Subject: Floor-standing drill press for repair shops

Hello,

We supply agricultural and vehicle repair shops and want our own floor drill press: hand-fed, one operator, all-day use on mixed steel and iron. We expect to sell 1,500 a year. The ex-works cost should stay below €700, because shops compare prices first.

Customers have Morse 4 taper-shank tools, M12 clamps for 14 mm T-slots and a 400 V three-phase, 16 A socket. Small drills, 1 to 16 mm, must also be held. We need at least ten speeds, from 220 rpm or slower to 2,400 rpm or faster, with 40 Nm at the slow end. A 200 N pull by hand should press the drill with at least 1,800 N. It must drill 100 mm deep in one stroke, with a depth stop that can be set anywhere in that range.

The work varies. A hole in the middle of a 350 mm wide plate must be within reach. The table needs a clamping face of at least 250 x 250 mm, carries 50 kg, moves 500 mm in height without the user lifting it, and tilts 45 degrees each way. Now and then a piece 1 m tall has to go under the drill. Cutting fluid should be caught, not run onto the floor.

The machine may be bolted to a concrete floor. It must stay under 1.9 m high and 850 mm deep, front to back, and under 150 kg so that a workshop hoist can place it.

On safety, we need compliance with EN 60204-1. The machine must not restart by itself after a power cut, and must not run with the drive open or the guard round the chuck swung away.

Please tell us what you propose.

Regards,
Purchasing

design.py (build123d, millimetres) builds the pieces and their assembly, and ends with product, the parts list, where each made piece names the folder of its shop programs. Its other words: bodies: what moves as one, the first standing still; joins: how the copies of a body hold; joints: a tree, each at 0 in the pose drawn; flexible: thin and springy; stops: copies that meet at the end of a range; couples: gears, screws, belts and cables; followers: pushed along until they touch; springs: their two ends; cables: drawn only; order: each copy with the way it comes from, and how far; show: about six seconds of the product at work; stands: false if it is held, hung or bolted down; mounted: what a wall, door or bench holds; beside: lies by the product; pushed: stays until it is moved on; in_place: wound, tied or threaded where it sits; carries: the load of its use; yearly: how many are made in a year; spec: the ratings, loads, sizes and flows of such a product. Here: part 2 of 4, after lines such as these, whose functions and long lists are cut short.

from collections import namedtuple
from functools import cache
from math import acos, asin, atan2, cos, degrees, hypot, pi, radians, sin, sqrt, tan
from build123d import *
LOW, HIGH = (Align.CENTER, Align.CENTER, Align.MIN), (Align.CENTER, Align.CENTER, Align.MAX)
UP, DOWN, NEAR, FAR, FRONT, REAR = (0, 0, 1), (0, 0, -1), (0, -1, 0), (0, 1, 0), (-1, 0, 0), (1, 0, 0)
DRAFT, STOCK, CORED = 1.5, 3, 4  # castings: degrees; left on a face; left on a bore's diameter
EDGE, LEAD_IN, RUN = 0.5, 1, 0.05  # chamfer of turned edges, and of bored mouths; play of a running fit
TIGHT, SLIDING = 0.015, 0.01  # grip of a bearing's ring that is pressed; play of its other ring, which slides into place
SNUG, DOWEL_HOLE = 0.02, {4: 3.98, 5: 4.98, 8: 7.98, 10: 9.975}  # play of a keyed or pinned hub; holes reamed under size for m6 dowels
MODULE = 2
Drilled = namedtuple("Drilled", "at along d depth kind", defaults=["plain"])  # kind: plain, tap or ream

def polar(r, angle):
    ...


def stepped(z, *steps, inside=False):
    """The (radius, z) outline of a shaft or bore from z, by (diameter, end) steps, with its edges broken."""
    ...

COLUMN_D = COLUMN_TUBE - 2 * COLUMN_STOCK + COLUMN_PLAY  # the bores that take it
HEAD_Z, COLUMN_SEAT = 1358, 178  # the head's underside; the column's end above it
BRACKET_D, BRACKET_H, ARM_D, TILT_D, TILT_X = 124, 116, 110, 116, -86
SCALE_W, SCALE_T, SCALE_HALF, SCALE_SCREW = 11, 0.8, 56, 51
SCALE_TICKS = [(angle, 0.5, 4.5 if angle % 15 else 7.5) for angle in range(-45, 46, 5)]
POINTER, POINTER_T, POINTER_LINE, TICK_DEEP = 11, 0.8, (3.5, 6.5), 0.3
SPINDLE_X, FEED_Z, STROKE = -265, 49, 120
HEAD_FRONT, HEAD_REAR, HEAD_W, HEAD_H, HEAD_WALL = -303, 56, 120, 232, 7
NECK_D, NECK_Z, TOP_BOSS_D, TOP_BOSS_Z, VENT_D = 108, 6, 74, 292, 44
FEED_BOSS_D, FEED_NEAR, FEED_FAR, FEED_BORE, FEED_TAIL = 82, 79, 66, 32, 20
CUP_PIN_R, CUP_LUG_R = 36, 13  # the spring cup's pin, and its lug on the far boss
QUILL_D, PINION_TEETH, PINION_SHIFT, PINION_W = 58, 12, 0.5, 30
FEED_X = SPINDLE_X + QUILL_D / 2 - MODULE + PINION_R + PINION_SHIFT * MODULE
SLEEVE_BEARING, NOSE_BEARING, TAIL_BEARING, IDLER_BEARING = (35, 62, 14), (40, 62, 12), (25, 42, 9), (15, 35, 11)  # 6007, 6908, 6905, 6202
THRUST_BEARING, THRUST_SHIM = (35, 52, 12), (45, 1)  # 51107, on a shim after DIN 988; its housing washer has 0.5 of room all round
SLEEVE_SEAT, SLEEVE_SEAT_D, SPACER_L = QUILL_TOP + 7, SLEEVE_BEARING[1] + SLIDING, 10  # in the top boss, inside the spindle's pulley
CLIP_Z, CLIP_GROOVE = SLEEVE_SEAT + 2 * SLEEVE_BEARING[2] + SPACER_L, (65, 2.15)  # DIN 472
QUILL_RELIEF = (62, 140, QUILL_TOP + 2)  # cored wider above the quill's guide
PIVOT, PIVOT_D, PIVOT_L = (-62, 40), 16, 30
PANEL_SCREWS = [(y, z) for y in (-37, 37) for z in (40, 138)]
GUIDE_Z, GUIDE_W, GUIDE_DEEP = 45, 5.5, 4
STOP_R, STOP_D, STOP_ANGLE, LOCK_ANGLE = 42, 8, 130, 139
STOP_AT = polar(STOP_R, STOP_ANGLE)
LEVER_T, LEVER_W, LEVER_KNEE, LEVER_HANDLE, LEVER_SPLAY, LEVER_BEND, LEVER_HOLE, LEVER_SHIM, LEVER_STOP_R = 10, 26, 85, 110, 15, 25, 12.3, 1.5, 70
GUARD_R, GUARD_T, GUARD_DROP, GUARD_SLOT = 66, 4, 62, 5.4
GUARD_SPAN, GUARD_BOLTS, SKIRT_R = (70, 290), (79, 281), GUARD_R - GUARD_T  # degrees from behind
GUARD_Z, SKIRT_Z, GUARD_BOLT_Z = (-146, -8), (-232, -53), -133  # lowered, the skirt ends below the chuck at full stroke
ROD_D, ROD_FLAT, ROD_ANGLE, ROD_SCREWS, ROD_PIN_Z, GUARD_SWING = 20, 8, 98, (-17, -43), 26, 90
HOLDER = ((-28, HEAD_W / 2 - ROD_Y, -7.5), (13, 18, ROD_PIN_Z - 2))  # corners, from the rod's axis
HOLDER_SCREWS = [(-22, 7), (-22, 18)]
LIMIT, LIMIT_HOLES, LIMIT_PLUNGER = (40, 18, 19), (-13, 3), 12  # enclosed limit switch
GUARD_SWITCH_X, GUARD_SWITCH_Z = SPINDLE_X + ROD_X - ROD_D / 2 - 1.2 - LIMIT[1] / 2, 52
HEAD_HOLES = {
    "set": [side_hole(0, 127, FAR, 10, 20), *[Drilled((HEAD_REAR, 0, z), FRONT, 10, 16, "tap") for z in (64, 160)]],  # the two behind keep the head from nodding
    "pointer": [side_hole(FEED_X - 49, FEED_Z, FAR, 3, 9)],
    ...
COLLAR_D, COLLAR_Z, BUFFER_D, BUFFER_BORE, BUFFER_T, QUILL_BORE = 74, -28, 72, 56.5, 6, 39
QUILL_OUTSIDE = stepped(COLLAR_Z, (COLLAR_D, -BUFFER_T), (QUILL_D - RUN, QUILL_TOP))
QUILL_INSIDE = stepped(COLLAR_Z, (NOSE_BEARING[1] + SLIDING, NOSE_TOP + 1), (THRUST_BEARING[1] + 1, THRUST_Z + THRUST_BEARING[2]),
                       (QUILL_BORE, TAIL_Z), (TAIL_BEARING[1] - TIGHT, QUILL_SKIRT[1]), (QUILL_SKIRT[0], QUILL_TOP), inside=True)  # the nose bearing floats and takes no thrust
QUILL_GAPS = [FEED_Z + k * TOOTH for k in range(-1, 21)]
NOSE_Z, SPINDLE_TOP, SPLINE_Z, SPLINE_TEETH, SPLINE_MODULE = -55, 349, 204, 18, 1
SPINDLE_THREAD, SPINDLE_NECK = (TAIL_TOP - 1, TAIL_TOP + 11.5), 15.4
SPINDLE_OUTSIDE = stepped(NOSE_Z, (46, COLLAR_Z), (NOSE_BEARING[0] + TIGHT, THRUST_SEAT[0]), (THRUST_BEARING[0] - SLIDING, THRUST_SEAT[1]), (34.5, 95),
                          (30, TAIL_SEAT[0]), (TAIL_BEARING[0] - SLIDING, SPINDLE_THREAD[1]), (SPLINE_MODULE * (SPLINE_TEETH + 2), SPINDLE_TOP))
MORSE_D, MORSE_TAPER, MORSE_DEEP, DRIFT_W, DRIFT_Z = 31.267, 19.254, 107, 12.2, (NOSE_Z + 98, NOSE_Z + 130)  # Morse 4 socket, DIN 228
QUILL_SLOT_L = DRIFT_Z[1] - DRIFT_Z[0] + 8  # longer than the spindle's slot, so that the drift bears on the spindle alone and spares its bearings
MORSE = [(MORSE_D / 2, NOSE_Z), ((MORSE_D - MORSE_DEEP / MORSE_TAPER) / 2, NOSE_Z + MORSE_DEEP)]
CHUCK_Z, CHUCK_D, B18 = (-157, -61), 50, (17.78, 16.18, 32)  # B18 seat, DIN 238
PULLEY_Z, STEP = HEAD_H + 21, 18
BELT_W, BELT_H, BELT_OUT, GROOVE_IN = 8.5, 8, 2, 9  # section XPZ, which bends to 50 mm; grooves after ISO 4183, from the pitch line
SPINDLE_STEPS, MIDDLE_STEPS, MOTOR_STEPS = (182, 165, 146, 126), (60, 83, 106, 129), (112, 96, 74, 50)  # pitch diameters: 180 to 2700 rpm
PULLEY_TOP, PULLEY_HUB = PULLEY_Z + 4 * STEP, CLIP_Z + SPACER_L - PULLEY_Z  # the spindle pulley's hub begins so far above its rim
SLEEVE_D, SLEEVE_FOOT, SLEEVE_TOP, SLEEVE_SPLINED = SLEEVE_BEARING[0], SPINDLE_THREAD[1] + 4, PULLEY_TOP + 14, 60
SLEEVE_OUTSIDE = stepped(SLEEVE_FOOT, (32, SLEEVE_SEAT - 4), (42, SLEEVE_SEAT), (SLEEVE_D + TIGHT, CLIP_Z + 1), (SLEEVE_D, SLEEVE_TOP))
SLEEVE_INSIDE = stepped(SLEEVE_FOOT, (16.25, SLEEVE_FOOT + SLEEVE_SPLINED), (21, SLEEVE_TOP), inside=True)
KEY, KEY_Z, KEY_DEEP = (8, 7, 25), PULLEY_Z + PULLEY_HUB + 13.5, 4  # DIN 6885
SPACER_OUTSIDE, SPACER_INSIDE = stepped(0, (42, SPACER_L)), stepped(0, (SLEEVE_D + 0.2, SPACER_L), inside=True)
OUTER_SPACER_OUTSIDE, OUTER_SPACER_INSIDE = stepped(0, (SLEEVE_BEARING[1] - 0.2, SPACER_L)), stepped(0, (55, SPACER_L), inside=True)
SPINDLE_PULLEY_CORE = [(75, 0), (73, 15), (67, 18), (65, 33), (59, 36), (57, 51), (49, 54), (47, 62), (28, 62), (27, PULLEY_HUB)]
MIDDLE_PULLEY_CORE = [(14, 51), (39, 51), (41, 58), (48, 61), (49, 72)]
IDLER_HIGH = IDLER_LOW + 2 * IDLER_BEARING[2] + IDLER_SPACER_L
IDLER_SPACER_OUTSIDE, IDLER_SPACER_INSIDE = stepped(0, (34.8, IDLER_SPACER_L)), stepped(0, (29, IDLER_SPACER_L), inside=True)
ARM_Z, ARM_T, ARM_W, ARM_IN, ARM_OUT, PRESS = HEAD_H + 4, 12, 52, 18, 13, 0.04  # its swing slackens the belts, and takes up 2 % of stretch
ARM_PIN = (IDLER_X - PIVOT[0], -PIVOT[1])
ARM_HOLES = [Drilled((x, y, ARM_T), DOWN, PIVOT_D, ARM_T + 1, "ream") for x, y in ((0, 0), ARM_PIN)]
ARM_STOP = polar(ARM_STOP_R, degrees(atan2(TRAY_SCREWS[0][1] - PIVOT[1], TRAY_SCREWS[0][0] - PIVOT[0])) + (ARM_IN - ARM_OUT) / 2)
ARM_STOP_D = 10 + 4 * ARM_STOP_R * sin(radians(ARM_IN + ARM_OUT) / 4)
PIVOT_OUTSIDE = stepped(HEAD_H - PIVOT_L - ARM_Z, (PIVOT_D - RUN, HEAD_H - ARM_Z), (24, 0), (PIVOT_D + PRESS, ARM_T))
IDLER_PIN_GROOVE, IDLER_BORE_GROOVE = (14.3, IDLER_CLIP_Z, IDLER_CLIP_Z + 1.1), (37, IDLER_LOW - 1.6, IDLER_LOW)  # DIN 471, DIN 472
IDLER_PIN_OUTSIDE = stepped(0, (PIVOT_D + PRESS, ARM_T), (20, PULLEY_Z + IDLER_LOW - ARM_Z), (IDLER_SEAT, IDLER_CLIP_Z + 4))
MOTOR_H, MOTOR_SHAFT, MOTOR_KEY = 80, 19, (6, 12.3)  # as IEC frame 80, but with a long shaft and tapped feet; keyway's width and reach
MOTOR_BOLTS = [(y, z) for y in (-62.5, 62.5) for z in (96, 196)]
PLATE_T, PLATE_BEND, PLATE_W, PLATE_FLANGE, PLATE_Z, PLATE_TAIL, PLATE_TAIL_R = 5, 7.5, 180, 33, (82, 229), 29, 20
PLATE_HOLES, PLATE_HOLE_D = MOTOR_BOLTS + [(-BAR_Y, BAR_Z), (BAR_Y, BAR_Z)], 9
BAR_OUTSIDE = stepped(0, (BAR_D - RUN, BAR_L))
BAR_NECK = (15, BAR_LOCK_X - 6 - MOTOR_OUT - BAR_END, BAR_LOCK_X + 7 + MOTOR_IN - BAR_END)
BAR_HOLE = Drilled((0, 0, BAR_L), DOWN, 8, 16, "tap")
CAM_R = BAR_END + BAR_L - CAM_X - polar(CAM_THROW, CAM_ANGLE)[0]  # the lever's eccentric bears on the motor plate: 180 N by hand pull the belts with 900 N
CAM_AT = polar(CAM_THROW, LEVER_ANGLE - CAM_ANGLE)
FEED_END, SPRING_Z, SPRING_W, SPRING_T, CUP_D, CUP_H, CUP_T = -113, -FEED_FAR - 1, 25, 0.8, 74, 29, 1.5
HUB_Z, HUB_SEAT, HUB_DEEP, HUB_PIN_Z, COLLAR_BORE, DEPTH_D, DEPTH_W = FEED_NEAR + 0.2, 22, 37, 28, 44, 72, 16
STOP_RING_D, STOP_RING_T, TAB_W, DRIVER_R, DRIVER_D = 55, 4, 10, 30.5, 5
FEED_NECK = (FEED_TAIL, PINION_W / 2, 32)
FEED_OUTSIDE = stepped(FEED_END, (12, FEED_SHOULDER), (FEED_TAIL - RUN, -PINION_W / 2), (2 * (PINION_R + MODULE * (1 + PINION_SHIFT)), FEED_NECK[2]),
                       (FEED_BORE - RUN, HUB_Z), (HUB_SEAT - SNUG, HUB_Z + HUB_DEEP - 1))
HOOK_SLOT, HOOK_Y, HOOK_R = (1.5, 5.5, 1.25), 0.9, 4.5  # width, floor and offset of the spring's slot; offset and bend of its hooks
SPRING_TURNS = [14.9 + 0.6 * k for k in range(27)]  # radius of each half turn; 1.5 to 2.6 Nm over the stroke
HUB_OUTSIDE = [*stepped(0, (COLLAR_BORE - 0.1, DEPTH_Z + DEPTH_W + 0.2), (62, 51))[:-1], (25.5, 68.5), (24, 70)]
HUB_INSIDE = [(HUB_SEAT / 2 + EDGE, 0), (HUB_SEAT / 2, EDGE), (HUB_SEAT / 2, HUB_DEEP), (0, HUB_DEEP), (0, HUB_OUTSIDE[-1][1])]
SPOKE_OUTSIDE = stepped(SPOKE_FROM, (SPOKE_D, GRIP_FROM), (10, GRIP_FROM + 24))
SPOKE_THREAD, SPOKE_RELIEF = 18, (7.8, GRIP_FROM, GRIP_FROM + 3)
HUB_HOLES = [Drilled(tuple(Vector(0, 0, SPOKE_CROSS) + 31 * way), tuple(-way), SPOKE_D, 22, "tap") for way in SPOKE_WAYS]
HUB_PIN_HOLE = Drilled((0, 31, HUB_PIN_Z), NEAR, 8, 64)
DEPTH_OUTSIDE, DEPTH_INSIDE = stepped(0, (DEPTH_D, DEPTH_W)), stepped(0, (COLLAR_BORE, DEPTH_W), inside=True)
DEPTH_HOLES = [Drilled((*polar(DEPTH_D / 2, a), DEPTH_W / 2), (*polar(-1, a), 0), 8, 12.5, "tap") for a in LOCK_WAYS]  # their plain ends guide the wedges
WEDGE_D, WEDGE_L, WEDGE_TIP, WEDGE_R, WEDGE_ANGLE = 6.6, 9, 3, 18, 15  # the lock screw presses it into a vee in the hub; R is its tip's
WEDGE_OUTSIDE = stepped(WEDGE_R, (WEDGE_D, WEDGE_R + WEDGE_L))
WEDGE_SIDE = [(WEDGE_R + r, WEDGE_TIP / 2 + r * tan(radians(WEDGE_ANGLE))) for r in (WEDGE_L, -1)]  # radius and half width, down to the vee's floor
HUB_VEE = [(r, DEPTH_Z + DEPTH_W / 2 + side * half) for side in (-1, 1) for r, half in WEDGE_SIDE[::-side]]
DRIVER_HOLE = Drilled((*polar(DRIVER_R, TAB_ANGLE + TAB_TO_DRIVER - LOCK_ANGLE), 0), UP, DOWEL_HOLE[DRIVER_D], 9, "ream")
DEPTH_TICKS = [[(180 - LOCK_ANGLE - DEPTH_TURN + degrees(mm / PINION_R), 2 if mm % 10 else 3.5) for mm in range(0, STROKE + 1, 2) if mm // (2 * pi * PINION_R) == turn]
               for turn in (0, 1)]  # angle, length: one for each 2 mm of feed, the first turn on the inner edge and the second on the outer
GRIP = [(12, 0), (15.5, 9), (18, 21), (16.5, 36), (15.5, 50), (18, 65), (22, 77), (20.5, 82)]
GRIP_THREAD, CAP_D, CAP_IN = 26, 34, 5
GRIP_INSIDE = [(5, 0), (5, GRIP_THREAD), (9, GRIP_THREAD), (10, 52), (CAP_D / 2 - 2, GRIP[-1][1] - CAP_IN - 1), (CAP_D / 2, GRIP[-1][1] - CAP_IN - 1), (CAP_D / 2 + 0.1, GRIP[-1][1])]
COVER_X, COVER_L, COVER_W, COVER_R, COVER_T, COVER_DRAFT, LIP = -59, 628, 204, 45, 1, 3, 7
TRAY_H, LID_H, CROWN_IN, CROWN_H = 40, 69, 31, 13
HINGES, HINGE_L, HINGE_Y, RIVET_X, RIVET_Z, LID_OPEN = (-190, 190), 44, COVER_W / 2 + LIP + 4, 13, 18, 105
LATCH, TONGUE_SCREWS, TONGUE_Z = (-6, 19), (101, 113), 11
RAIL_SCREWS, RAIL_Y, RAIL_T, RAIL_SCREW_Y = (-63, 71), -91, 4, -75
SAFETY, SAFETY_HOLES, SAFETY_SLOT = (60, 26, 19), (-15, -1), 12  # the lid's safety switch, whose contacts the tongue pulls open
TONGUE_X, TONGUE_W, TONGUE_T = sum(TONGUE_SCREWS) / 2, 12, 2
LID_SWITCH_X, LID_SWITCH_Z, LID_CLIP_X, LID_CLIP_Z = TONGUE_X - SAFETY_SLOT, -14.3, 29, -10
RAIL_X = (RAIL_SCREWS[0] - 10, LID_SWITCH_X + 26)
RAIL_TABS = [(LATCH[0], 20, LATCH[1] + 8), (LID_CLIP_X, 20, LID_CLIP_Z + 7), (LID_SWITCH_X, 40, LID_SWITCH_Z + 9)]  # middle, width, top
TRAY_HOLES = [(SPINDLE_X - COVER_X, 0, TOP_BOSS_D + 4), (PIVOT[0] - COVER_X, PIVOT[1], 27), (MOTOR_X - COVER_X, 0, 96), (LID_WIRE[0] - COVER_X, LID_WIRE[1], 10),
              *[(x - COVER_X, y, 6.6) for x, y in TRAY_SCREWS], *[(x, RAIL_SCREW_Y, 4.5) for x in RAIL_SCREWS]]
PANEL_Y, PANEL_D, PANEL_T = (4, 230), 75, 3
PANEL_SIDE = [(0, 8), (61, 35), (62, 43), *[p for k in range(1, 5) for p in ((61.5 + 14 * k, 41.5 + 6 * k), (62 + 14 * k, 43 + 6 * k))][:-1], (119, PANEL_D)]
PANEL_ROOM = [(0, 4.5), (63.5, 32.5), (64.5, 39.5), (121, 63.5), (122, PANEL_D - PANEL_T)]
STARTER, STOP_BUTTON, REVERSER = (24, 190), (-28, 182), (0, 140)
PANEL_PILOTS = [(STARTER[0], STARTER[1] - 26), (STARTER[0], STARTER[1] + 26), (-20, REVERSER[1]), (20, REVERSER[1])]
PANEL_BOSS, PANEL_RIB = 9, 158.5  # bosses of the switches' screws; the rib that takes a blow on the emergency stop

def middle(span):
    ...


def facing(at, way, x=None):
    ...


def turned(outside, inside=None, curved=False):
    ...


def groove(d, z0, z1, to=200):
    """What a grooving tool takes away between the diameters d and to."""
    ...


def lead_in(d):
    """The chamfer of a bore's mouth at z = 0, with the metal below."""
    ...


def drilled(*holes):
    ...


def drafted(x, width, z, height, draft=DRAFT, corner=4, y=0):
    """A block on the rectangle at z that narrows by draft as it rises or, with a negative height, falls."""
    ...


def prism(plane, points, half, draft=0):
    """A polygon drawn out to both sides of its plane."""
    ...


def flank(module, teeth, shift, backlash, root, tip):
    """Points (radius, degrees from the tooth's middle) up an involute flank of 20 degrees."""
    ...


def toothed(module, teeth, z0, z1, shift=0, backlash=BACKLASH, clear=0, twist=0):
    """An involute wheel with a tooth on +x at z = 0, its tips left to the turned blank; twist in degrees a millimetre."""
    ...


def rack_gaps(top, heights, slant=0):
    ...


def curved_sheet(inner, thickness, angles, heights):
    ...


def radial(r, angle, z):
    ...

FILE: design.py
def make_tilt_scale():
    with BuildPart() as scale:
        add(curved_sheet(TILT_D / 2, SCALE_T, (-SCALE_HALF, SCALE_HALF), (0, SCALE_W)))
        with Locations(*[radial(TILT_D / 2, a, SCALE_W / 2) for a in (-SCALE_SCREW, SCALE_SCREW)]):
            Cylinder(1.7, 4, mode=Mode.SUBTRACT)
        for angle, z0, z1 in SCALE_TICKS:
            with Locations(radial(TILT_D / 2 + SCALE_T, angle, (z0 + z1) / 2)):
                Box(z1 - z0, 0.2, 2 * TICK_DEEP, mode=Mode.SUBTRACT)
    return scale.part

def pointer_outline():
    with BuildSketch() as plate:
        with Locations((1.5, 0)):
            RectangleRounded(POINTER, POINTER, 1)
        Circle(1.7, mode=Mode.SUBTRACT)
    return plate.sketch


def make_pointer():
    """The index plate of both scales; its line points along +x from the screw."""
    with BuildPart() as pointer:
        extrude(pointer_outline(), POINTER_T)
        with Locations((middle(POINTER_LINE), 0, POINTER_T)):
            Box(POINTER_LINE[1] - POINTER_LINE[0], 0.2, 2 * TICK_DEEP, mode=Mode.SUBTRACT)
    return pointer.part


# ---- Head
FEED = facing((FEED_X, 0, FEED_Z), NEAR, REAR)


@cache
def head_outside():
    """As cast, with stock on the faces that are milled."""
    front, top, half = HEAD_FRONT - STOCK, HEAD_H + STOCK, HEAD_W / 2
    with BuildPart() as head:
        add(prism(Plane.XZ, [(front, -STOCK), (FEED_X + 3, -STOCK), (FEED_X + 3, FEED_Z - 1), (HEAD_REAR, FEED_Z - 1), (HEAD_REAR, top), (front, top)], half, DRAFT))
        add(FEED * turned([(FEED_BOSS_D / 2, -FEED_FAR - 2), (FEED_BOSS_D / 2 + 2, 0), (FEED_BOSS_D / 2, FEED_NEAR + 2)]))
        add(FEED * Pos(*STOP_AT, 0) * turned([(10, half - 1), (9, FEED_NEAR + 2)]))
        add(FEED * Pos(0, CUP_PIN_R, 0) * turned([(CUP_LUG_R, -FEED_FAR - 2), (CUP_LUG_R + 0.5, 1 - half)]))
        add(turned([(NECK_D / 2, NECK_Z - 1.5), (NECK_D / 2, FEED_Z + 5)], [(0, NECK_Z - STOCK), (0, FEED_Z + 5)]))
        add(Pos(SPINDLE_X, 0, 0) * turned([(TOP_BOSS_D / 2, HEAD_H), (TOP_BOSS_D / 2, TOP_BOSS_Z + 1.5)], [(0, HEAD_H), (0, TOP_BOSS_Z + STOCK)]))
        with BuildSketch(Plane.XZ.offset(half)), Locations((-178, 135)):
            RectangleRounded(228, 74, 24)
        extrude(amount=-1, mode=Mode.SUBTRACT)  # shallow name field
    return head.part


@cache
def head_room():
    """The cored hollow round the quill's, feed shaft's and column's walls, open below"""
    front, top, half = HEAD_FRONT + HEAD_WALL, HEAD_H - 9, HEAD_W / 2 - HEAD_WALL
    with BuildPart() as room:
        add(prism(Plane.XZ, [(front, 8), (FEED_X - 1, 8), (FEED_X - 1, -25), (-62, -25), (-62, FEED_Z + 9), (-15, FEED_Z + 9), (-15, 184), (-45, 184),
                             (-45, top), (front, top)], half, 1))
        with Locations((SPINDLE_X, 0, 0)):
            Cylinder(38, HEAD_H, align=LOW, mode=Mode.SUBTRACT)
        with Locations(FEED):
            Cylinder(24, HEAD_W, mode=Mode.SUBTRACT)
        Cylinder(NECK_D / 2, HEAD_H, align=LOW, mode=Mode.SUBTRACT)
        with Locations((PIVOT[0] + 6, PIVOT[1] + 6, HEAD_H)):
            Box(42, 42, PIVOT_L + 15, align=HIGH, mode=Mode.SUBTRACT)
        with Locations((front, half, 0)):
            Box(13, 22, GUARD_SWITCH_Z + 22, align=LOW, mode=Mode.SUBTRACT)  # pad for the screws of the guard's holder and switch
    return room.part


def column_core():
    return turned([((COLUMN_D - CORED) / 2, -25), ((COLUMN_D - CORED) / 2, COLUMN_SEAT + 4), (VENT_D / 2, COLUMN_SEAT + 10), (VENT_D / 2, HEAD_H + 30)])


def make_head():
    with BuildPart() as head:
        add(head_outside())
        split(bisect_by=Plane.YZ.offset(HEAD_FRONT))
        split(bisect_by=Plane.XY)
        add([Pos(SPINDLE_X, 0, 0) * groove(TOP_BOSS_D, HEAD_H, TOP_BOSS_Z, 800), groove(0.1, 0, NECK_Z, 120)], mode=Mode.SUBTRACT)
        split(bisect_by=Plane.XY.offset(TOP_BOSS_Z), keep=Keep.BOTTOM)
        split(bisect_by=Plane.XZ.offset(FEED_NEAR), keep=Keep.BOTTOM)
        split(bisect_by=Plane.XZ.offset(-FEED_FAR))
        add([head_room(), column_core()], mode=Mode.SUBTRACT)
        Cylinder(COLUMN_D / 2, COLUMN_SEAT, align=LOW, mode=Mode.SUBTRACT)
        with Locations((SPINDLE_X, 0, 0)):
            add(turned([(QUILL_D / 2, 0), (QUILL_D / 2, SLEEVE_SEAT), (SLEEVE_SEAT_D / 2, SLEEVE_SEAT), (SLEEVE_SEAT_D / 2, TOP_BOSS_Z)]), mode=Mode.SUBTRACT)
            add([groove(CLIP_GROOVE[0], CLIP_Z, CLIP_Z + CLIP_GROOVE[1], QUILL_D), groove(*QUILL_RELIEF, QUILL_D)], mode=Mode.SUBTRACT)
        add(FEED * turned([(FEED_TAIL / 2, -FEED_FAR), (FEED_TAIL / 2, -FEED_TAIL), (FEED_BORE / 2, -FEED_TAIL), (FEED_BORE / 2, FEED_NEAR)]), mode=Mode.SUBTRACT)
        add([facing((0, 0, NECK_Z), DOWN) * lead_in(COLUMN_D), facing((SPINDLE_X, 0, 0), DOWN) * lead_in(QUILL_D),
             Pos(SPINDLE_X, 0, TOP_BOSS_Z) * lead_in(SLEEVE_SEAT_D), FEED * Pos(0, 0, FEED_NEAR) * lead_in(FEED_BORE)], mode=Mode.SUBTRACT)
        add(drilled(*[hole for holes in HEAD_HOLES.values() for hole in holes]), mode=Mode.SUBTRACT)
    return head.part


def drift_slot(length=DRIFT_Z[1] - DRIFT_Z[0]):
    with BuildPart() as slot:
        with BuildSketch(Plane.XZ), Locations((0, middle(DRIFT_Z))):
            SlotOverall(length, DRIFT_W, rotation=90)
        extrude(amount=QUILL_D, both=True)
    return slot.part


def make_quill():
    with BuildPart() as quill:
        add(turned(QUILL_OUTSIDE, QUILL_INSIDE))
        add([*rack_gaps(QUILL_D / 2, QUILL_GAPS), drift_slot(QUILL_SLOT_L)], mode=Mode.SUBTRACT)
        with BuildSketch(Plane.YZ.offset(GUIDE_DEEP - QUILL_D / 2)), Locations((0, GUIDE_Z + STROKE / 2 - 1)):
            SlotCenterToCenter(STROKE + 2, GUIDE_W + 0.1, rotation=90)
        extrude(amount=-5, mode=Mode.SUBTRACT)
    return quill.part


def make_quill_buffer():
    return groove(BUFFER_BORE, -BUFFER_T, 0, BUFFER_D)


def make_spindle():
    with BuildPart() as spindle:
        add(turned(SPINDLE_OUTSIDE, [*MORSE, (0, MORSE[1][1]), (0, SPINDLE_TOP)]))
        add([groove(SPINDLE_NECK, SPINDLE_THREAD[1], SPLINE_Z), drift_slot()], mode=Mode.SUBTRACT)
        with BuildPart(mode=Mode.SUBTRACT):
            with Locations((0, 0, SPLINE_Z)):
                Cylinder(12, SPINDLE_TOP - SPLINE_Z, align=LOW)
            add(toothed(SPLINE_MODULE, SPLINE_TEETH, SPLINE_Z, SPINDLE_TOP, backlash=0.1, clear=0.1), mode=Mode.SUBTRACT)
    return spindle.part

def spline_hole():
    """Corners of the broached hole that the spindle's splines slide in."""
    side = [(r, a + 0.3) for r, a in flank(SPLINE_MODULE, SPLINE_TEETH, 0, 0, 8.2, 10.2)]
    return [polar(r, 360 * k / SPLINE_TEETH + way * a) for k in range(SPLINE_TEETH) for way in (-1, 1) for r, a in side[::-way]]

def make_drive_sleeve():
    with BuildPart() as sleeve:
        add(turned(SLEEVE_OUTSIDE, SLEEVE_INSIDE))
        add(prism(Plane.XY, spline_hole(), SLEEVE_TOP), mode=Mode.SUBTRACT)
        with BuildSketch(Plane.YZ.offset(SLEEVE_D / 2 - KEY_DEEP)), Locations((0, KEY_Z)):
            SlotOverall(KEY[2], KEY[0], rotation=90)
        extrude(amount=KEY[1], mode=Mode.SUBTRACT)
    return sleeve.part


def make_sleeve_spacer():
    return turned(SPACER_OUTSIDE, SPACER_INSIDE)


def make_outer_spacer():
    return turned(OUTER_SPACER_OUTSIDE, OUTER_SPACER_INSIDE)


# ---- Feed
def make_feed_shaft():
    with BuildPart() as shaft:
        add(turned(FEED_OUTSIDE))
        with BuildPart(mode=Mode.SUBTRACT):
            Cylinder(FEED_BORE / 2, PINION_W)
            add(toothed(MODULE, PINION_TEETH, -PINION_W / 2, PINION_W / 2, PINION_SHIFT, clear=0.1), mode=Mode.SUBTRACT)
        add(groove(*FEED_NECK), mode=Mode.SUBTRACT)
        with BuildSketch(Plane.YZ.offset(HOOK_SLOT[1])), Locations((HOOK_SLOT[2], SPRING_Z - SPRING_W / 2 - 1)):
            SlotCenterToCenter(SPRING_W + 2, HOOK_SLOT[0], rotation=90)
        extrude(amount=5, mode=Mode.SUBTRACT)
        add(Pos(0, 0, HUB_Z) * drilled(HUB_PIN_HOLE)[0], mode=Mode.SUBTRACT)
    return shaft.part


def make_feed_hub():
    with BuildPart() as hub:
        add(turned(HUB_OUTSIDE, HUB_INSIDE))
        add([turned(HUB_VEE[::3], HUB_VEE[1:3]), *drilled(*HUB_HOLES, HUB_PIN_HOLE)], mode=Mode.SUBTRACT)
    return hub.part


def make_depth_collar():
    with BuildPart() as collar:
        add(turned(DEPTH_OUTSIDE, DEPTH_INSIDE))
        for ticks, edge, along in zip(DEPTH_TICKS, (0, DEPTH_W), (UP, DOWN)):
            add([facing((*polar(DEPTH_D / 2, angle), edge), along) * turned([(0.5, 0), (0.5, length)]) for angle, length in ticks], mode=Mode.SUBTRACT)
        add(drilled(*DEPTH_HOLES, DRIVER_HOLE), mode=Mode.SUBTRACT)
    return collar.part


def make_locking_wedge():
    with BuildPart() as wedge:
        add(turned(WEDGE_OUTSIDE))
        add(prism(Plane.XZ, [(side * half, r) for side in (-1, 1) for r, half in WEDGE_SIDE[::side]], WEDGE_D), mode=Mode.INTERSECT)
    return wedge.part


def stop_ring_outline():
    with BuildSketch() as ring:
        Circle(STOP_RING_D / 2)
        RectangleRounded(STOP_R + 4, TAB_W, 2, align=(Align.MIN, Align.CENTER))
        Circle(COLLAR_BORE / 2 + 0.1, mode=Mode.SUBTRACT)
    return ring.sketch


def make_stop_ring():
    with BuildPart() as ring:
        extrude(stop_ring_outline(), STOP_RING_T)
    return ring.part


def make_spoke():
    with BuildPart() as spoke:
        add(turned(SPOKE_OUTSIDE))
        add(groove(*SPOKE_RELIEF), mode=Mode.SUBTRACT)
    return spoke.part


def make_feed_grip():
    return turned(GRIP, GRIP_INSIDE, curved=True)


def make_grip_cap():
    with BuildPart() as cap:
        with BuildSketch(Plane.XZ):
            with BuildLine():
                Polyline((0, 5), (0, 2), (CAP_D / 2 - 3, -1), (CAP_D / 2 - 2.8, -CAP_IN), (CAP_D / 2 - 0.03, -CAP_IN), (CAP_D / 2 + 0.06, 0), (20, 0), (19.9, 0.8))
                TangentArc((0, 5), (19.9, 0.8), tangent=(1, 0))
            make_face()
        revolve(axis=Axis.Z)
    return cap.part


def spring_path():
    """Straights (length) and bends (degrees, radius) from the inner hook outward, and where they start."""
    r = SPRING_TURNS[0]
    return (HOOK_SLOT[1] + 0.5, HOOK_Y), [r - HOOK_R - HOOK_SLOT[1] - 0.5, (-90, HOOK_R), *[(-180, r) for r in SPRING_TURNS], (180, HOOK_R), 6]


def make_return_spring():
    start, moves = spring_path()
    with BuildPart() as spring:
        with BuildLine() as path:
            at, way = Vector(*start), Vector(REAR)
            for move in moves:
                run = JernArc(at, way, move[1], move[0]) if isinstance(move, tuple) else Line(at, at + way * move)
                at, way = run @ 1, run % 1
        with BuildSketch(Plane((*start, -SPRING_W / 2), x_dir=FAR, z_dir=REAR)):
            Rectangle(SPRING_T, SPRING_W)
        sweep(path=path.wire())
    return spring.part


def cup_form(inset):
    with BuildPart() as form:
        Cylinder(CUP_D / 2 - inset, CUP_H - inset, align=HIGH)
        fillet(form.edges().group_by(Axis.Z)[0], 3 + CUP_T - inset)
    return form.part


CUP_NOTCHES = [*[(angle, side * 18, 4.2, 5) for angle in (0, 180) for side in (-1, 1)], (90, 0, 4.2, 5), (270, 0, 4.2, 5),
               (180, 1.9, 4, CUP_H - 2.3)]  # way, offset, width, depth: six for the head's pin, which set the spring, and one for its hook


def make_spring_cup():
    with BuildPart() as cup:
        add(cup_form(0))
        add(cup_form(CUP_T), mode=Mode.SUBTRACT)
        Cylinder(6.25, 3 * CUP_H, mode=Mode.SUBTRACT)
        for angle, offset, width, depth in CUP_NOTCHES:
            with Locations(radial(CUP_D / 2, angle, 0) * Pos(0, offset, 0)):
                Box(2 * depth, width, 20, mode=Mode.SUBTRACT)
    return cup.part


# ---- Belt drive
def rims(steps):
    return stepped(0, *[(d + 2 * BELT_OUT, (k + 1) * STEP) for k, d in enumerate(steps)])


def vee(d, k):
    """A belt's groove, from rim to rim: 34 degrees up to 80 mm and 38 above."""
    z, slope = (k + 0.5) * STEP, tan(radians(17 if d <= 80 else 19))
    mouth, floor = BELT_W / 2 + BELT_OUT * slope, BELT_W / 2 - GROOVE_IN * slope
    return [(d / 2 + BELT_OUT, z - mouth), (d / 2 - GROOVE_IN, z - floor), (d / 2 - GROOVE_IN, z + floor), (d / 2 + BELT_OUT, z + mouth)]


def pulley(steps, inside, keyway=None):
    with BuildPart() as wheel:
        add(turned(sorted(rims(steps) + [p for k, d in enumerate(steps) for p in vee(d, k)], key=lambda p: p[1]), inside))
        if keyway:
            Box(keyway[1], keyway[0], 4 * STEP, align=(Align.MIN, Align.CENTER, Align.MIN), mode=Mode.SUBTRACT)
    return wheel.part


SLEEVE_KEYWAY = (KEY[0], SLEEVE_D / 2 + 3.3)
SPINDLE_PULLEY_BORE, MOTOR_PULLEY_BORE = (stepped(z, (d, 4 * STEP), inside=True) for z, d in ((PULLEY_HUB, SLEEVE_D), (0, MOTOR_SHAFT)))
MIDDLE_PULLEY_BORE = stepped(0, (IDLER_BEARING[1] - TIGHT, IDLER_HIGH), (2 * MIDDLE_PULLEY_CORE[0][0], MIDDLE_PULLEY_CORE[0][1]), inside=True)[:-2]


def make_spindle_pulley():
    return pulley(SPINDLE_STEPS, SPINDLE_PULLEY_CORE + SPINDLE_PULLEY_BORE, SLEEVE_KEYWAY)


def make_middle_pulley():
    with BuildPart() as wheel:
        add(pulley(MIDDLE_STEPS, MIDDLE_PULLEY_BORE + MIDDLE_PULLEY_CORE))
        add(groove(*IDLER_BORE_GROOVE, 30), mode=Mode.SUBTRACT)
    return wheel.part


def make_motor_pulley():
    return pulley(MOTOR_STEPS, MOTOR_PULLEY_BORE, keyway=MOTOR_KEY)


def make_idler_spacer():
    return turned(IDLER_SPACER_OUTSIDE, IDLER_SPACER_INSIDE)


def arm_outline():
    with BuildSketch() as arm:
        for end in (ARM_PIN, ARM_STOP):
            SlotCenterPoint((end[0] / 2, end[1] / 2), end, ARM_W)
        fillet([v for v in arm.vertices() if 30 < hypot(v.X, v.Y) < 40], 5)
        with Locations(ARM_STOP):
            Circle(ARM_STOP_D / 2, mode=Mode.SUBTRACT)
    return arm.sketch


def make_idler_arm():
    with BuildPart() as arm:
        extrude(arm_outline(), ARM_T)
        add(drilled(*ARM_HOLES), mode=Mode.SUBTRACT)
    return arm.part


def make_idler_pivot():
    return turned(PIVOT_OUTSIDE)


def make_idler_pin():
    with BuildPart() as pin:
        add(turned(IDLER_PIN_OUTSIDE))
        add(groove(*IDLER_PIN_GROOVE), mode=Mode.SUBTRACT)
    return pin.part


def make_slide_bar():
    with BuildPart() as bar:
        add(turned(BAR_OUTSIDE))
        add([groove(*BAR_NECK), *drilled(BAR_HOLE)], mode=Mode.SUBTRACT)
    return bar.part


def bent(corners, thickness, heights, radius=None):
    """A strip along the corners of its middle line, bent at an inner radius of one thickness if none is given."""
    with BuildPart() as strip:
        with BuildSketch(Plane.XY.offset(heights[0])):
            with BuildLine() as line:
                FilletPolyline(*corners, radius=(radius or thickness) + thickness / 2)
            trace(line_width=thickness)
        extrude(amount=heights[1] - heights[0], dir=UP)
    return strip.part


def make_motor_plate():
    x, y = -PLATE_T / 2, (PLATE_W - PLATE_T) / 2
    with BuildPart() as plate:
        add(bent([(-PLATE_FLANGE, -y), (x, -y), (x, y), (-PLATE_FLANGE, y)], PLATE_T, PLATE_Z, PLATE_BEND))
        for side in (-y, y):
            with BuildSketch(Plane.XZ.offset(side)) as tail:
                with Locations((-PLATE_FLANGE, PLATE_Z[0])):
                    Rectangle(PLATE_FLANGE - PLATE_T - PLATE_BEND, PLATE_TAIL, align=(Align.MIN, Align.MAX))
                fillet(tail.vertices().group_by(Axis.Y)[0].sort_by(Axis.X)[-1], PLATE_TAIL_R)
            extrude(amount=PLATE_T / 2, both=True)
        with Locations(*[facing((0, y, z), REAR) for y, z in PLATE_HOLES]):
            Cylinder(PLATE_HOLE_D / 2, 3 * PLATE_T, mode=Mode.SUBTRACT)
    return plate.part


def cam_outline():
    with BuildSketch() as cam:
        with Locations(CAM_AT):
            Circle(CAM_R)
        Rectangle(LEVER_KNEE - 10, LEVER_W, align=(Align.MIN, Align.CENTER))
        Circle(LEVER_HOLE / 2, mode=Mode.SUBTRACT)
    return cam.sketch


def make_tension_lever():
    x, z = polar(LEVER_HANDLE, LEVER_SPLAY)
    end = (LEVER_KNEE + x, LEVER_T / 2 + z)
    with BuildPart() as lever:
        extrude(cam_outline(), LEVER_T)
        add(Plane.XZ * bent([(LEVER_KNEE - 10, LEVER_T / 2), (LEVER_KNEE, LEVER_T / 2), end], LEVER_T, (-LEVER_W / 2, LEVER_W / 2), LEVER_BEND))
        with Locations(Location((end[0], 0, end[1]), (0, -LEVER_SPLAY, 0))):
            Cylinder(LEVER_W / 2, LEVER_T)
    return lever.part


# ---- Belt cover
@cache
def pan_form(depth, inset, crown=0):
    """All that lies under one skin of a drawn pan: its outside, or with an inset of one thickness its inside."""
    x, foot = COVER_L / 2 - inset, COVER_T - inset
    with BuildPart() as form:
        add(drafted((-x, x), COVER_W - 2 * inset, 0, depth - inset, COVER_DRAFT, COVER_R - inset))
        fillet(form.edges().group_by(Axis.Z)[-1], 7 - inset)
        if crown:
            step = CROWN_IN + inset * tan(radians(27.5))
            add(drafted((step - COVER_L / 2, COVER_L / 2 - step), COVER_W - 2 * step, depth - inset, crown, 35, 30 + CROWN_IN - step))
            fillet(form.edges().group_by(Axis.Z)[-1], 6 - inset)
            fillet(form.faces().filter_by(Plane.XY).sort_by(Axis.Z)[-2].inner_wires()[0].edges(), 4 + inset)
        with Locations((0, 0, foot)):
            Box(COVER_L + 240, COVER_W + 240, 20, align=HIGH)
        fillet(form.faces().filter_by(Plane.XY).sort_by(Axis.Z)[1].inner_wires()[0].edges(), 4 + inset)
    return form.part


def pan(depth, crown=0):
    with BuildPart() as shell:
        add(pan_form(depth, 0, crown))
        add(pan_form(depth, COVER_T, crown), mode=Mode.SUBTRACT)
        add(drafted((-COVER_L / 2 - LIP, COVER_L / 2 + LIP), COVER_W + 2 * LIP, 0, 100, 0, COVER_R + LIP), mode=Mode.INTERSECT)
    return shell.part


def wall(x, z, side, out=0):
    """A place on the cover's near (-1) or far (1) wall, facing out."""
    lean = radians(COVER_DRAFT)
    return facing((x, side * (COVER_W / 2 - abs(z) * tan(lean)), z), (0, side * cos(lean), z / abs(z) * sin(lean)), REAR) * Pos(0, 0, out)


def rivets(z, out=0):
    return [wall(x + dx, z, 1, out) for x in HINGES for dx in (-RIVET_X, RIVET_X)]


LID_HOLES = [*[(at, 4) for at in rivets(RIVET_Z)], (wall(*LATCH, -1), 8), *[(wall(x, TONGUE_Z, -1), 3.4) for x in TONGUE_SCREWS]]


def make_tray():
    with BuildPart() as tray:
        add(pan(TRAY_H).mirror(Plane.XY))
        for x, y, d in TRAY_HOLES:
            with Locations((x, y, -TRAY_H)):
                Cylinder(d / 2, 6, mode=Mode.SUBTRACT)
        with Locations(*rivets(-RIVET_Z)):
            Cylinder(2, 6, mode=Mode.SUBTRACT)
    return tray.part


def make_lid():
    with BuildPart() as lid:
        add(pan(LID_H, CROWN_H))
        for at, d in LID_HOLES:
            with Locations(at):
                Cylinder(d / 2, 6, mode=Mode.SUBTRACT)
    return lid.part


RAIL_Z, RAIL_EDGE = COVER_T - TRAY_H, RAIL_SCREW_Y + 8
RAIL_HOLES = [Drilled((LATCH[0], RAIL_Y, LATCH[1]), FAR, 5, 6, "tap"), *[Drilled((LID_SWITCH_X + x, RAIL_Y, LID_SWITCH_Z), FAR, 3, 6, "tap") for x in SAFETY_HOLES],
              Drilled((LID_CLIP_X, RAIL_Y + RAIL_T, LID_CLIP_Z), NEAR, 4, 6, "tap")]


def make_latch_rail():
    y, z = RAIL_Y + RAIL_T / 2, RAIL_Z + RAIL_T / 2
    with BuildPart() as rail:
        with Locations((RAIL_X[0], RAIL_EDGE, RAIL_Z)):
            Box(RAIL_X[1] - RAIL_X[0], RAIL_EDGE - RAIL_Y - 2 * RAIL_T, RAIL_T, align=(Align.MIN, Align.MAX, Align.MIN))
        for x, width, top in RAIL_TABS:
            add(Plane.YZ * bent([(RAIL_EDGE, z), (y, z), (y, top)], RAIL_T, (x - width / 2, x + width / 2)))
        add(drilled(*RAIL_HOLES, *[Drilled((x, RAIL_SCREW_Y, z + 2), DOWN, 4.5, 5) for x in RAIL_SCREWS]), mode=Mode.SUBTRACT)
    return rail.part


# ---- Switch housing and chuck guard
def panel_form(side, inset):
    with BuildPart() as form:
        add(drafted((inset - HEAD_W / 2, HEAD_W / 2 - inset), PANEL_Y[1] - PANEL_Y[0] - 2 * inset, 0, PANEL_D, corner=7 - inset, y=middle(PANEL_Y)))
        add(prism(Plane.YZ, [(0, 0), *side, (HEAD_H, side[-1][1]), (HEAD_H, 0)], HEAD_W), mode=Mode.INTERSECT)
    return form.part

@cache
def panel_room():
    with BuildPart() as room:
        add(panel_form(PANEL_ROOM, PANEL_T))
        with Locations(*PANEL_SCREWS):
            Cone(6.8, 7.8, PANEL_D, align=LOW, mode=Mode.SUBTRACT)
        with Locations(*[(*at, PANEL_D) for at in PANEL_PILOTS]):
            Cone(3.2, 3.4, PANEL_BOSS, align=HIGH, mode=Mode.SUBTRACT)
        add([drafted((-60, 60), 2.2, PANEL_D, -16, 0.7, 0.5, PANEL_RIB), drafted((-1.1, 1.1), 72, PANEL_D, -16, 0.7, 0.5, PANEL_RIB + 36)], mode=Mode.SUBTRACT)
    return room.part


def make_switch_housing():
    with BuildPart() as housing:
        add(panel_form(PANEL_SIDE, 0))
        add(panel_room(), mode=Mode.SUBTRACT)
        with Locations(*PANEL_SCREWS):
            add(turned([(2.25, 0), (2.3, PANEL_T), (4.4, PANEL_T), (5.4, PANEL_D)]), mode=Mode.SUBTRACT)  # screw wells
        with BuildSketch(Plane.XY.offset(PANEL_D)):
            with Locations(STARTER):
                RectangleRounded(38.5, 42.5, 1)
            for at, d in ((STOP_BUTTON, 22.3), (REVERSER, 30.5)):
                with Locations(at):
                    Circle(d / 2)
        extrude(amount=-PANEL_T, mode=Mode.SUBTRACT)
        with Locations(*[(*at, PANEL_D) for at in PANEL_PILOTS]):
            Cone(1.05, 1.15, PANEL_BOSS, align=HIGH, mode=Mode.SUBTRACT)
    return housing.part


def make_guard():
    with BuildPart() as guard:
        add(curved_sheet(SKIRT_R, GUARD_T, GUARD_SPAN, GUARD_Z))
        with Locations(*[radial(GUARD_R, a, GUARD_BOLT_Z) for a in GUARD_BOLTS]):
            Box(GUARD_SLOT, GUARD_SLOT, 3 * GUARD_T, mode=Mode.SUBTRACT)
        with Locations(*[radial(GUARD_R, ROD_ANGLE, z) for z in ROD_SCREWS]):
            Cylinder(2.25, 3 * GUARD_T, mode=Mode.SUBTRACT)
    return guard.part


def make_guard_skirt():
    with BuildPart() as skirt:
        add(curved_sheet(SKIRT_R - GUARD_T, GUARD_T, GUARD_SPAN, SKIRT_Z))
        with Locations(*[radial(SKIRT_R, a, GUARD_BOLT_Z + GUARD_DROP / 2) for a in GUARD_BOLTS]):
            Box(GUARD_DROP + 5, GUARD_SLOT, 3 * GUARD_T, mode=Mode.SUBTRACT)
    return skirt.part


ROD_OUTSIDE, ROD_CAM = stepped(-52, (ROD_D - RUN, 47)), (33, 4, 142)  # the cam flat: from z, off the axis, facing; opening drives the switch's plunger in
ROD_PIN_ANGLE, ROD_STOP_R = 170, 14.5
ROD_HOLES = [*[Drilled((0, -ROD_FLAT, z), FAR, 4, 9, "tap") for z in ROD_SCREWS],
             Drilled((*polar(ROD_D / 2, ROD_PIN_ANGLE + 90 - ROD_ANGLE), ROD_PIN_Z), (*polar(-1, ROD_PIN_ANGLE + 90 - ROD_ANGLE), 0), DOWEL_HOLE[4], ROD_D + 1, "ream")]
ROD_STOPS = [polar(ROD_STOP_R, a) for a in (ROD_PIN_ANGLE + degrees(asin(4 / ROD_STOP_R)), ROD_PIN_ANGLE - GUARD_SWING - degrees(asin(4 / ROD_STOP_R)))]
HOLDER_HOLES = {"rod": [Drilled((0, 0, HOLDER[1][2]), DOWN, ROD_D, 33, "ream")], "stops": [Drilled((x, y, HOLDER[1][2]), DOWN, DOWEL_HOLE[4], 7, "ream") for x, y in ROD_STOPS],
                "screws": [Drilled((x, HOLDER[1][1], z), NEAR, 5.5, 33) for x, z in HOLDER_SCREWS], "lock": [Drilled((0, HOLDER[1][1], 6), NEAR, 6, 11, "tap")]}


def make_guard_rod():
    with BuildPart() as rod:
        add(turned(ROD_OUTSIDE))
        with Locations((0, -ROD_FLAT - 2, GUARD_Z[1])):
            Box(ROD_D, 4, 50, align=HIGH, mode=Mode.SUBTRACT)
        with Locations(Location((0, 0, ROD_CAM[0]), (0, 0, ROD_CAM[2])) * Pos(ROD_CAM[1] + 4, 0, 0)):
            Box(8, ROD_D, 20, align=LOW, mode=Mode.SUBTRACT)
        add(drilled(*ROD_HOLES), mode=Mode.SUBTRACT)
    return rod.part


def make_guard_holder():
    with BuildPart() as holder:
        with Locations(HOLDER[0]):
            Box(*(Vector(HOLDER[1]) - Vector(HOLDER[0])), align=Align.MIN)
        add(drilled(*[hole for holes in HOLDER_HOLES.values() for hole in holes]), mode=Mode.SUBTRACT)
    return holder.part


# ---- Bought parts
ACROSS = {4: 7, 8: 13, 10: 16, 12: 18, 16: 24, 22: 27}


def hexagon(across, z0, z1):
    with BuildPart() as part:
        with BuildSketch(Plane.XY.offset(z0)):
            RegularPolygon(across / 2, 6, major_radius=False)
        extrude(amount=z1 - z0)
    return part.part


def shank(d, length):
    return turned([(d / 2 - 0.1 * d, -length), (d / 2, 0.1 * d - length), (d / 2, 0)])


def make_bolt(d, length):
    high, across = {8: 5.3, 10: 6.4, 16: 10}[d], ACROSS[d]
    with BuildPart() as bolt:
        add(hexagon(across, 0, high))
        add(turned([(0.6 * across, 0), (0.6 * across, high - 1.2), (across / 2, high)]), mode=Mode.INTERSECT)
        add(shank(d, length))
    return bolt.part


def make_cap_screw(d, length, shoulder=None):
    """ISO 4762, or ISO 7379 with a shoulder of (diameter, length, head diameter, head height, key)."""
    neck, z, head, high, key = shoulder or (d, 0, *{5: (8.5, 5, 4), 6: (10, 6, 5), 8: (13, 8, 6)}[d])
    with BuildPart() as screw:
        add([shank(d, length), turned([(neck / 2, 0), (neck / 2, z)] * (z > 0) + [(head / 2, z), (head / 2, z + high - 0.5), (head / 2 - 0.5, z + high)])])
        add(hexagon(key, z + high / 2, z + high), mode=Mode.SUBTRACT)
    return screw.part


def make_pan_screw(d, length):
    head, high = (8, 3.1) if d == 4 else (5.6, 2.4)
    with BuildPart() as screw:
        Cylinder(head / 2, high, align=LOW)
        fillet(screw.edges().group_by(Axis.Z)[-1], 0.5 * high)
        with Locations((0, 0, high)), PolarLocations(0, 2, angular_range=180):
            Box(d, 0.2 * d, high, mode=Mode.SUBTRACT)
        add(shank(d, length))
    return screw.part


def make_set_screw(d, length, dog=0):
    with BuildPart() as screw:
        add([shank(d, length - dog), *[turned([(GUIDE_W / 2, -length), (GUIDE_W / 2, -1)])] * (dog > 0)])
        add(hexagon(d / 2, -0.4 * d, 0), mode=Mode.SUBTRACT)
    return screw.part


def make_nut(d, high):
    with BuildPart() as nut:
        add(hexagon(ACROSS[d], 0, high))
        Cylinder(d / 2, high, align=LOW, mode=Mode.SUBTRACT)
    return nut.part


def make_lock_nut(d, outside, high, seat):
    with BuildPart() as nut:
        add(turned([(seat / 2, 0), (outside / 2, 1.5), (outside / 2, high)], [(d / 2, 0), (d / 2, high)]))
        with PolarLocations(outside / 2, 4):
            Box(4, 5, 2 * high, mode=Mode.SUBTRACT)
    return nut.part


def make_wings(d, span, high, boss, length=0):
    """A wing screw, or without a length a wing nut."""
    with BuildPart() as wings:
        Cone(boss / 2, 0.41 * boss, high / 2, align=LOW)
        with BuildSketch(Plane.XZ):
            for side in (-1, 1):
                SlotCenterPoint((side * 0.25 * span, 0.52 * high), (side * (span / 2 - 0.27 * high), 0.73 * high), 0.54 * high)
        extrude(amount=d / 5, both=True)
        add(shank(d, length) if length else turned([(d / 2, 0), (d / 2, high)]), mode=Mode.ADD if length else Mode.SUBTRACT)
    return wings.part


def make_carriage_bolt():
    with BuildPart() as bolt:
        add([turned([(6.5, 0), (6.5, 0.6), (4.5, 2.2), (1.5, 3)]), shank(5, 16)])
        Box(5, 5, 3.5, align=HIGH)
    return bolt.part


def make_rivet(grip):
    head = [(3.5, 0), (3, 1.2), (1.2, 2.4)]
    return turned([*[(r, -grip - z) for r, z in head[::-1]], (2, -grip), (2, 0), *head])


def make_dowel(d, length):
    return turned(stepped(0, (d, length)))


def make_spring_pin(d, length):
    with BuildPart() as pin:
        add(groove(0.6 * d, -length, 0, d))
        Box(0.7, d, 2 * length, align=(Align.CENTER, Align.MAX, Align.CENTER), mode=Mode.SUBTRACT)
    return pin.part


def make_spring_washer(bore, outside, thick):
    with BuildPart() as washer:
        add(groove(bore, 0, thick, outside))
        with Locations(Location((outside / 2, 0, thick / 2), (30, 0, 0))):
            Box(outside / 2, 0.2 * thick, 4 * thick, mode=Mode.SUBTRACT)
    return washer.part


def make_ring_terminal():
    with BuildPart() as terminal:
        with BuildSketch():
            Circle(4.25)
            Rectangle(8, 3.4, align=(Align.MIN, Align.CENTER))
            Circle(2.15, mode=Mode.SUBTRACT)
        extrude(amount=0.8)
        add(facing((7, 0, 2), REAR) * groove(2.4, 0, 5, 4))
    return terminal.part


def make_key(width, high, length):
    with BuildPart() as key:
        with BuildSketch():
            SlotOverall(length, width)
        extrude(amount=high)
    return key.part


def make_bearing_ring(bearing, outer):
    bore, outside, width = bearing
    race, gap = bore + 0.32 * (outside - bore), 0.06 * outer
    big, small = (outside, race + gap) if outer else (race, bore)
    with BuildPart() as ring:
        add(turned(stepped(0, (big, width)), stepped(0, (small, width), inside=True)))
        add(groove(race - 1, width / 3 - gap / 2, 2 * width / 3 + gap / 2, race + 6 + gap), mode=Mode.SUBTRACT if outer else Mode.ADD)
    return ring.part


def make_thrust_washer(on_shaft):
    """The shaft's washer with the caged balls, or the housing's washer above them."""
    bore, outside, high = THRUST_BEARING
    return turned([(outside / 2 - 0.1, 0), (outside / 2 - 0.1, 4), (outside / 2 - 1, 4), (outside / 2 - 1, high - 4.05)],
                  [(bore / 2, 0), (bore / 2, 4), (bore / 2 + 1, 4), (bore / 2 + 1, high - 4.05)]) if on_shaft else groove(bore + 2, high - 4, high, outside)


def make_circlip(seat, free_edge, thick):
    with BuildPart() as clip:
        add(groove(seat, 0, thick, free_edge))
        Box(0.15 * seat, 2 * seat, 2 * thick, align=(Align.CENTER, Align.MAX, Align.CENTER), mode=Mode.SUBTRACT)
    return clip.part


def make_clamp_lever():
    with BuildPart() as lever:
        for x, z, wide, thick in ((0, 29, 8.5, 7), (32, 35, 7.5, 6), (70, 50, 9, 6), (108, 56, 9.5, 5.5)):
            with BuildSketch(Plane((x, 0, z), x_dir=FAR, z_dir=REAR)):
                Ellipse(wide, thick)
        loft()
        add([turned([(10.5, 0), (10.5, 10), (14, 10), (12.5, 39), (10.5, 41)]), shank(12, 50)])
    return lever.part


def make_belt(d1, d2, span):
    lean = asin((d1 - d2) / 2 / span)
    top, low = (BELT_W / 2 + out * tan(radians(19)) for out in (BELT_OUT, BELT_OUT - BELT_H))
    (x1, y1), (x2, y2) = ((x + d / 2 * sin(lean), d / 2 * cos(lean)) for x, d in ((0, d1), (span, d2)))
    with BuildPart() as belt:
        with BuildLine() as pitch_line:
            Line((x1, y1), (x2, y2))
            ThreePointArc((x2, y2), (span + d2 / 2, 0), (x2, -y2))
            Line((x2, -y2), (x1, -y1))
            ThreePointArc((x1, -y1), (-d1 / 2, 0), (x1, y1))
        with BuildSketch(Plane((x1, y1, 0), x_dir=(sin(lean), cos(lean), 0), z_dir=(cos(lean), -sin(lean), 0))):
            Polygon((BELT_OUT, -top), (BELT_OUT, top), (BELT_OUT - BELT_H, low), (BELT_OUT - BELT_H, -low), align=None)
        sweep(path=pitch_line.wire())
    return belt.part


def make_motor_body():
    with BuildPart() as body:
        with BuildSketch(Plane.XY.offset(36)):
            Circle(70)
            with PolarLocations(72, 25, -125, 250, endpoint=True):
                Rectangle(12, 4)
            with Locations((10 - MOTOR_H, -63), (10 - MOTOR_H, 63)):
                Rectangle(20, 26)
            with Locations((-55, -50), (-55, 50)):
                Rectangle(16, 16)
        extrude(amount=169)
        add(turned([(86, 205), (87, 226), (84, 229), (30, 229), (28, PULLEY_Z - 5)]).split(Plane.YZ.offset(-72)))
        Cylinder(12.6, PULLEY_Z, align=LOW, mode=Mode.SUBTRACT)
        add(drilled(*[Drilled((-MOTOR_H, y, z), REAR, 8, 15, "tap") for y, z in MOTOR_BOLTS]), mode=Mode.SUBTRACT)
    return body.part


def make_motor_cowl():
    with BuildPart() as cowl:
        with Locations((0, 0, 36)):
            Cylinder(86, 64, align=HIGH)
        fillet(cowl.edges().group_by(Axis.Z)[0], 16)
        add(turned([(70, -26), (84, -10), (84, 33), (66, 33), (66, 36)]), mode=Mode.SUBTRACT)
        with BuildSketch(Plane.XY.offset(-28)), PolarLocations(45, 18):
            SlotOverall(40, 6)
        extrude(amount=3, mode=Mode.SUBTRACT)
        with Locations(*[radial(85, a, 31) for a in (0, 125, 235)]):
            Cone(3.5, 2.5, 4, align=LOW)
    return cowl.part


CORD_HOLE = Drilled((110, 0, 121), UP, 14, 4)


def make_terminal_box():
    with BuildPart() as box:
        add(facing((78, 0, 158), REAR, UP) * drafted((-37, 37), 70, 0, 43, 0))
        add(facing((119, 0, 158), REAR, UP) * drafted((-38.5, 38.5), 73, 0, 4, 0))
        add([facing((78, 0, 158), REAR, UP) * drafted((-34, 34), 64, 0, 41, 0), *drilled(CORD_HOLE)], mode=Mode.SUBTRACT)
    return box.part


def make_motor_shaft():
    with BuildPart() as shaft:
        add(turned(stepped(0, (25, PULLEY_Z), (MOTOR_SHAFT - SNUG, PULLEY_TOP - 2))))
        add(facing((6, 0, PULLEY_Z + 34), REAR, UP) * make_key(MOTOR_KEY[0], 6, 50))
        add(drilled(Drilled((0, 0, PULLEY_TOP - 2), DOWN, 8, 20, "tap")), mode=Mode.SUBTRACT)
        with Locations((0, 0, 12)), PolarLocations(35, 7):
            Box(50, 3, 24)
    return shaft.part


def make_arbor():
    seat = CHUCK_Z[1] - 2
    with BuildPart() as arbor:
        add(turned([(B18[1] / 2, seat - B18[2]), (B18[0] / 2, seat), (B18[0] / 2, seat + 3), (MORSE_D / 2, seat + 3), MORSE[0],
                    ((MORSE_D - 100 / MORSE_TAPER) / 2, NOSE_Z + 100)]))
        with Locations((0, 0, NOSE_Z + 100)):
            Box(11.9, 22, 17.5, align=LOW)  # tang
    return arbor.part


def make_chuck_body():
    top = CHUCK_Z[1]
    return turned([(15, top - 50), (15, top - 14), (CHUCK_D / 2, top - 14), (CHUCK_D / 2, top - 1.5), (CHUCK_D / 2 - 1.5, top)],
                  [(0, top - 50), (0, top - 4 - B18[2]), (B18[1] / 2, top - 4 - B18[2]), (B18[1] / 2, top - 2 - B18[2]), (B18[0] / 2, top - 2), (B18[0] / 2 + 0.5, top)])


def make_chuck_shell():
    foot, top = CHUCK_Z
    with BuildPart() as shell:
        add(turned([(17, foot + 1), (22.5, foot + 13), (CHUCK_D / 2 - 0.5, foot + 28), (CHUCK_D / 2 - 0.5, top - 14.2)],
                   [(13, foot + 1), (13, top - 50.2), (15.05, top - 50.2), (15.05, top - 14.2)]))
        with Locations((0, 0, foot)), PolarLocations(11, 3):
            Box(6, 6, 40, align=LOW)  # jaws, open to 16 mm
    return shell.part


def make_limit_switch():
    """Lies on z = 0; its plunger comes out toward +y."""
    with BuildPart() as switch:
        Box(*LIMIT, align=LOW)
        with Locations(*[(x, 0) for x in LIMIT_HOLES]):
            Cylinder(1.6, LIMIT[2], align=LOW, mode=Mode.SUBTRACT)
        with Locations(facing((LIMIT_PLUNGER, LIMIT[1] / 2, LIMIT[2] / 2), FAR)):
            Cylinder(2.55, 13, align=HIGH, mode=Mode.SUBTRACT)
    return switch.part


def make_plunger():
    return facing((LIMIT_PLUNGER, LIMIT[1] / 2, LIMIT[2] / 2), FAR) * turned([(2.5, -10), (2.5, 2), (1.8, 3.3), (0.5, 4)])


def make_safety_switch():
    """Lies on z = 0; the tongue comes in from +y."""
    with BuildPart() as switch:
        Box(*SAFETY, align=LOW)
        with Locations(*[(x, 0) for x in SAFETY_HOLES]):
            Cylinder(1.6, SAFETY[2], align=LOW, mode=Mode.SUBTRACT)
        with Locations((SAFETY_SLOT, SAFETY[1] / 2, SAFETY[2] / 2)):
            Box(TONGUE_W + 3, 36, TONGUE_T + 4, mode=Mode.SUBTRACT)
    return switch.part


TONGUE_HOLES = [Drilled((x - TONGUE_X, 0, 0), DOWN, 3, TONGUE_T, "tap") for x in TONGUE_SCREWS]
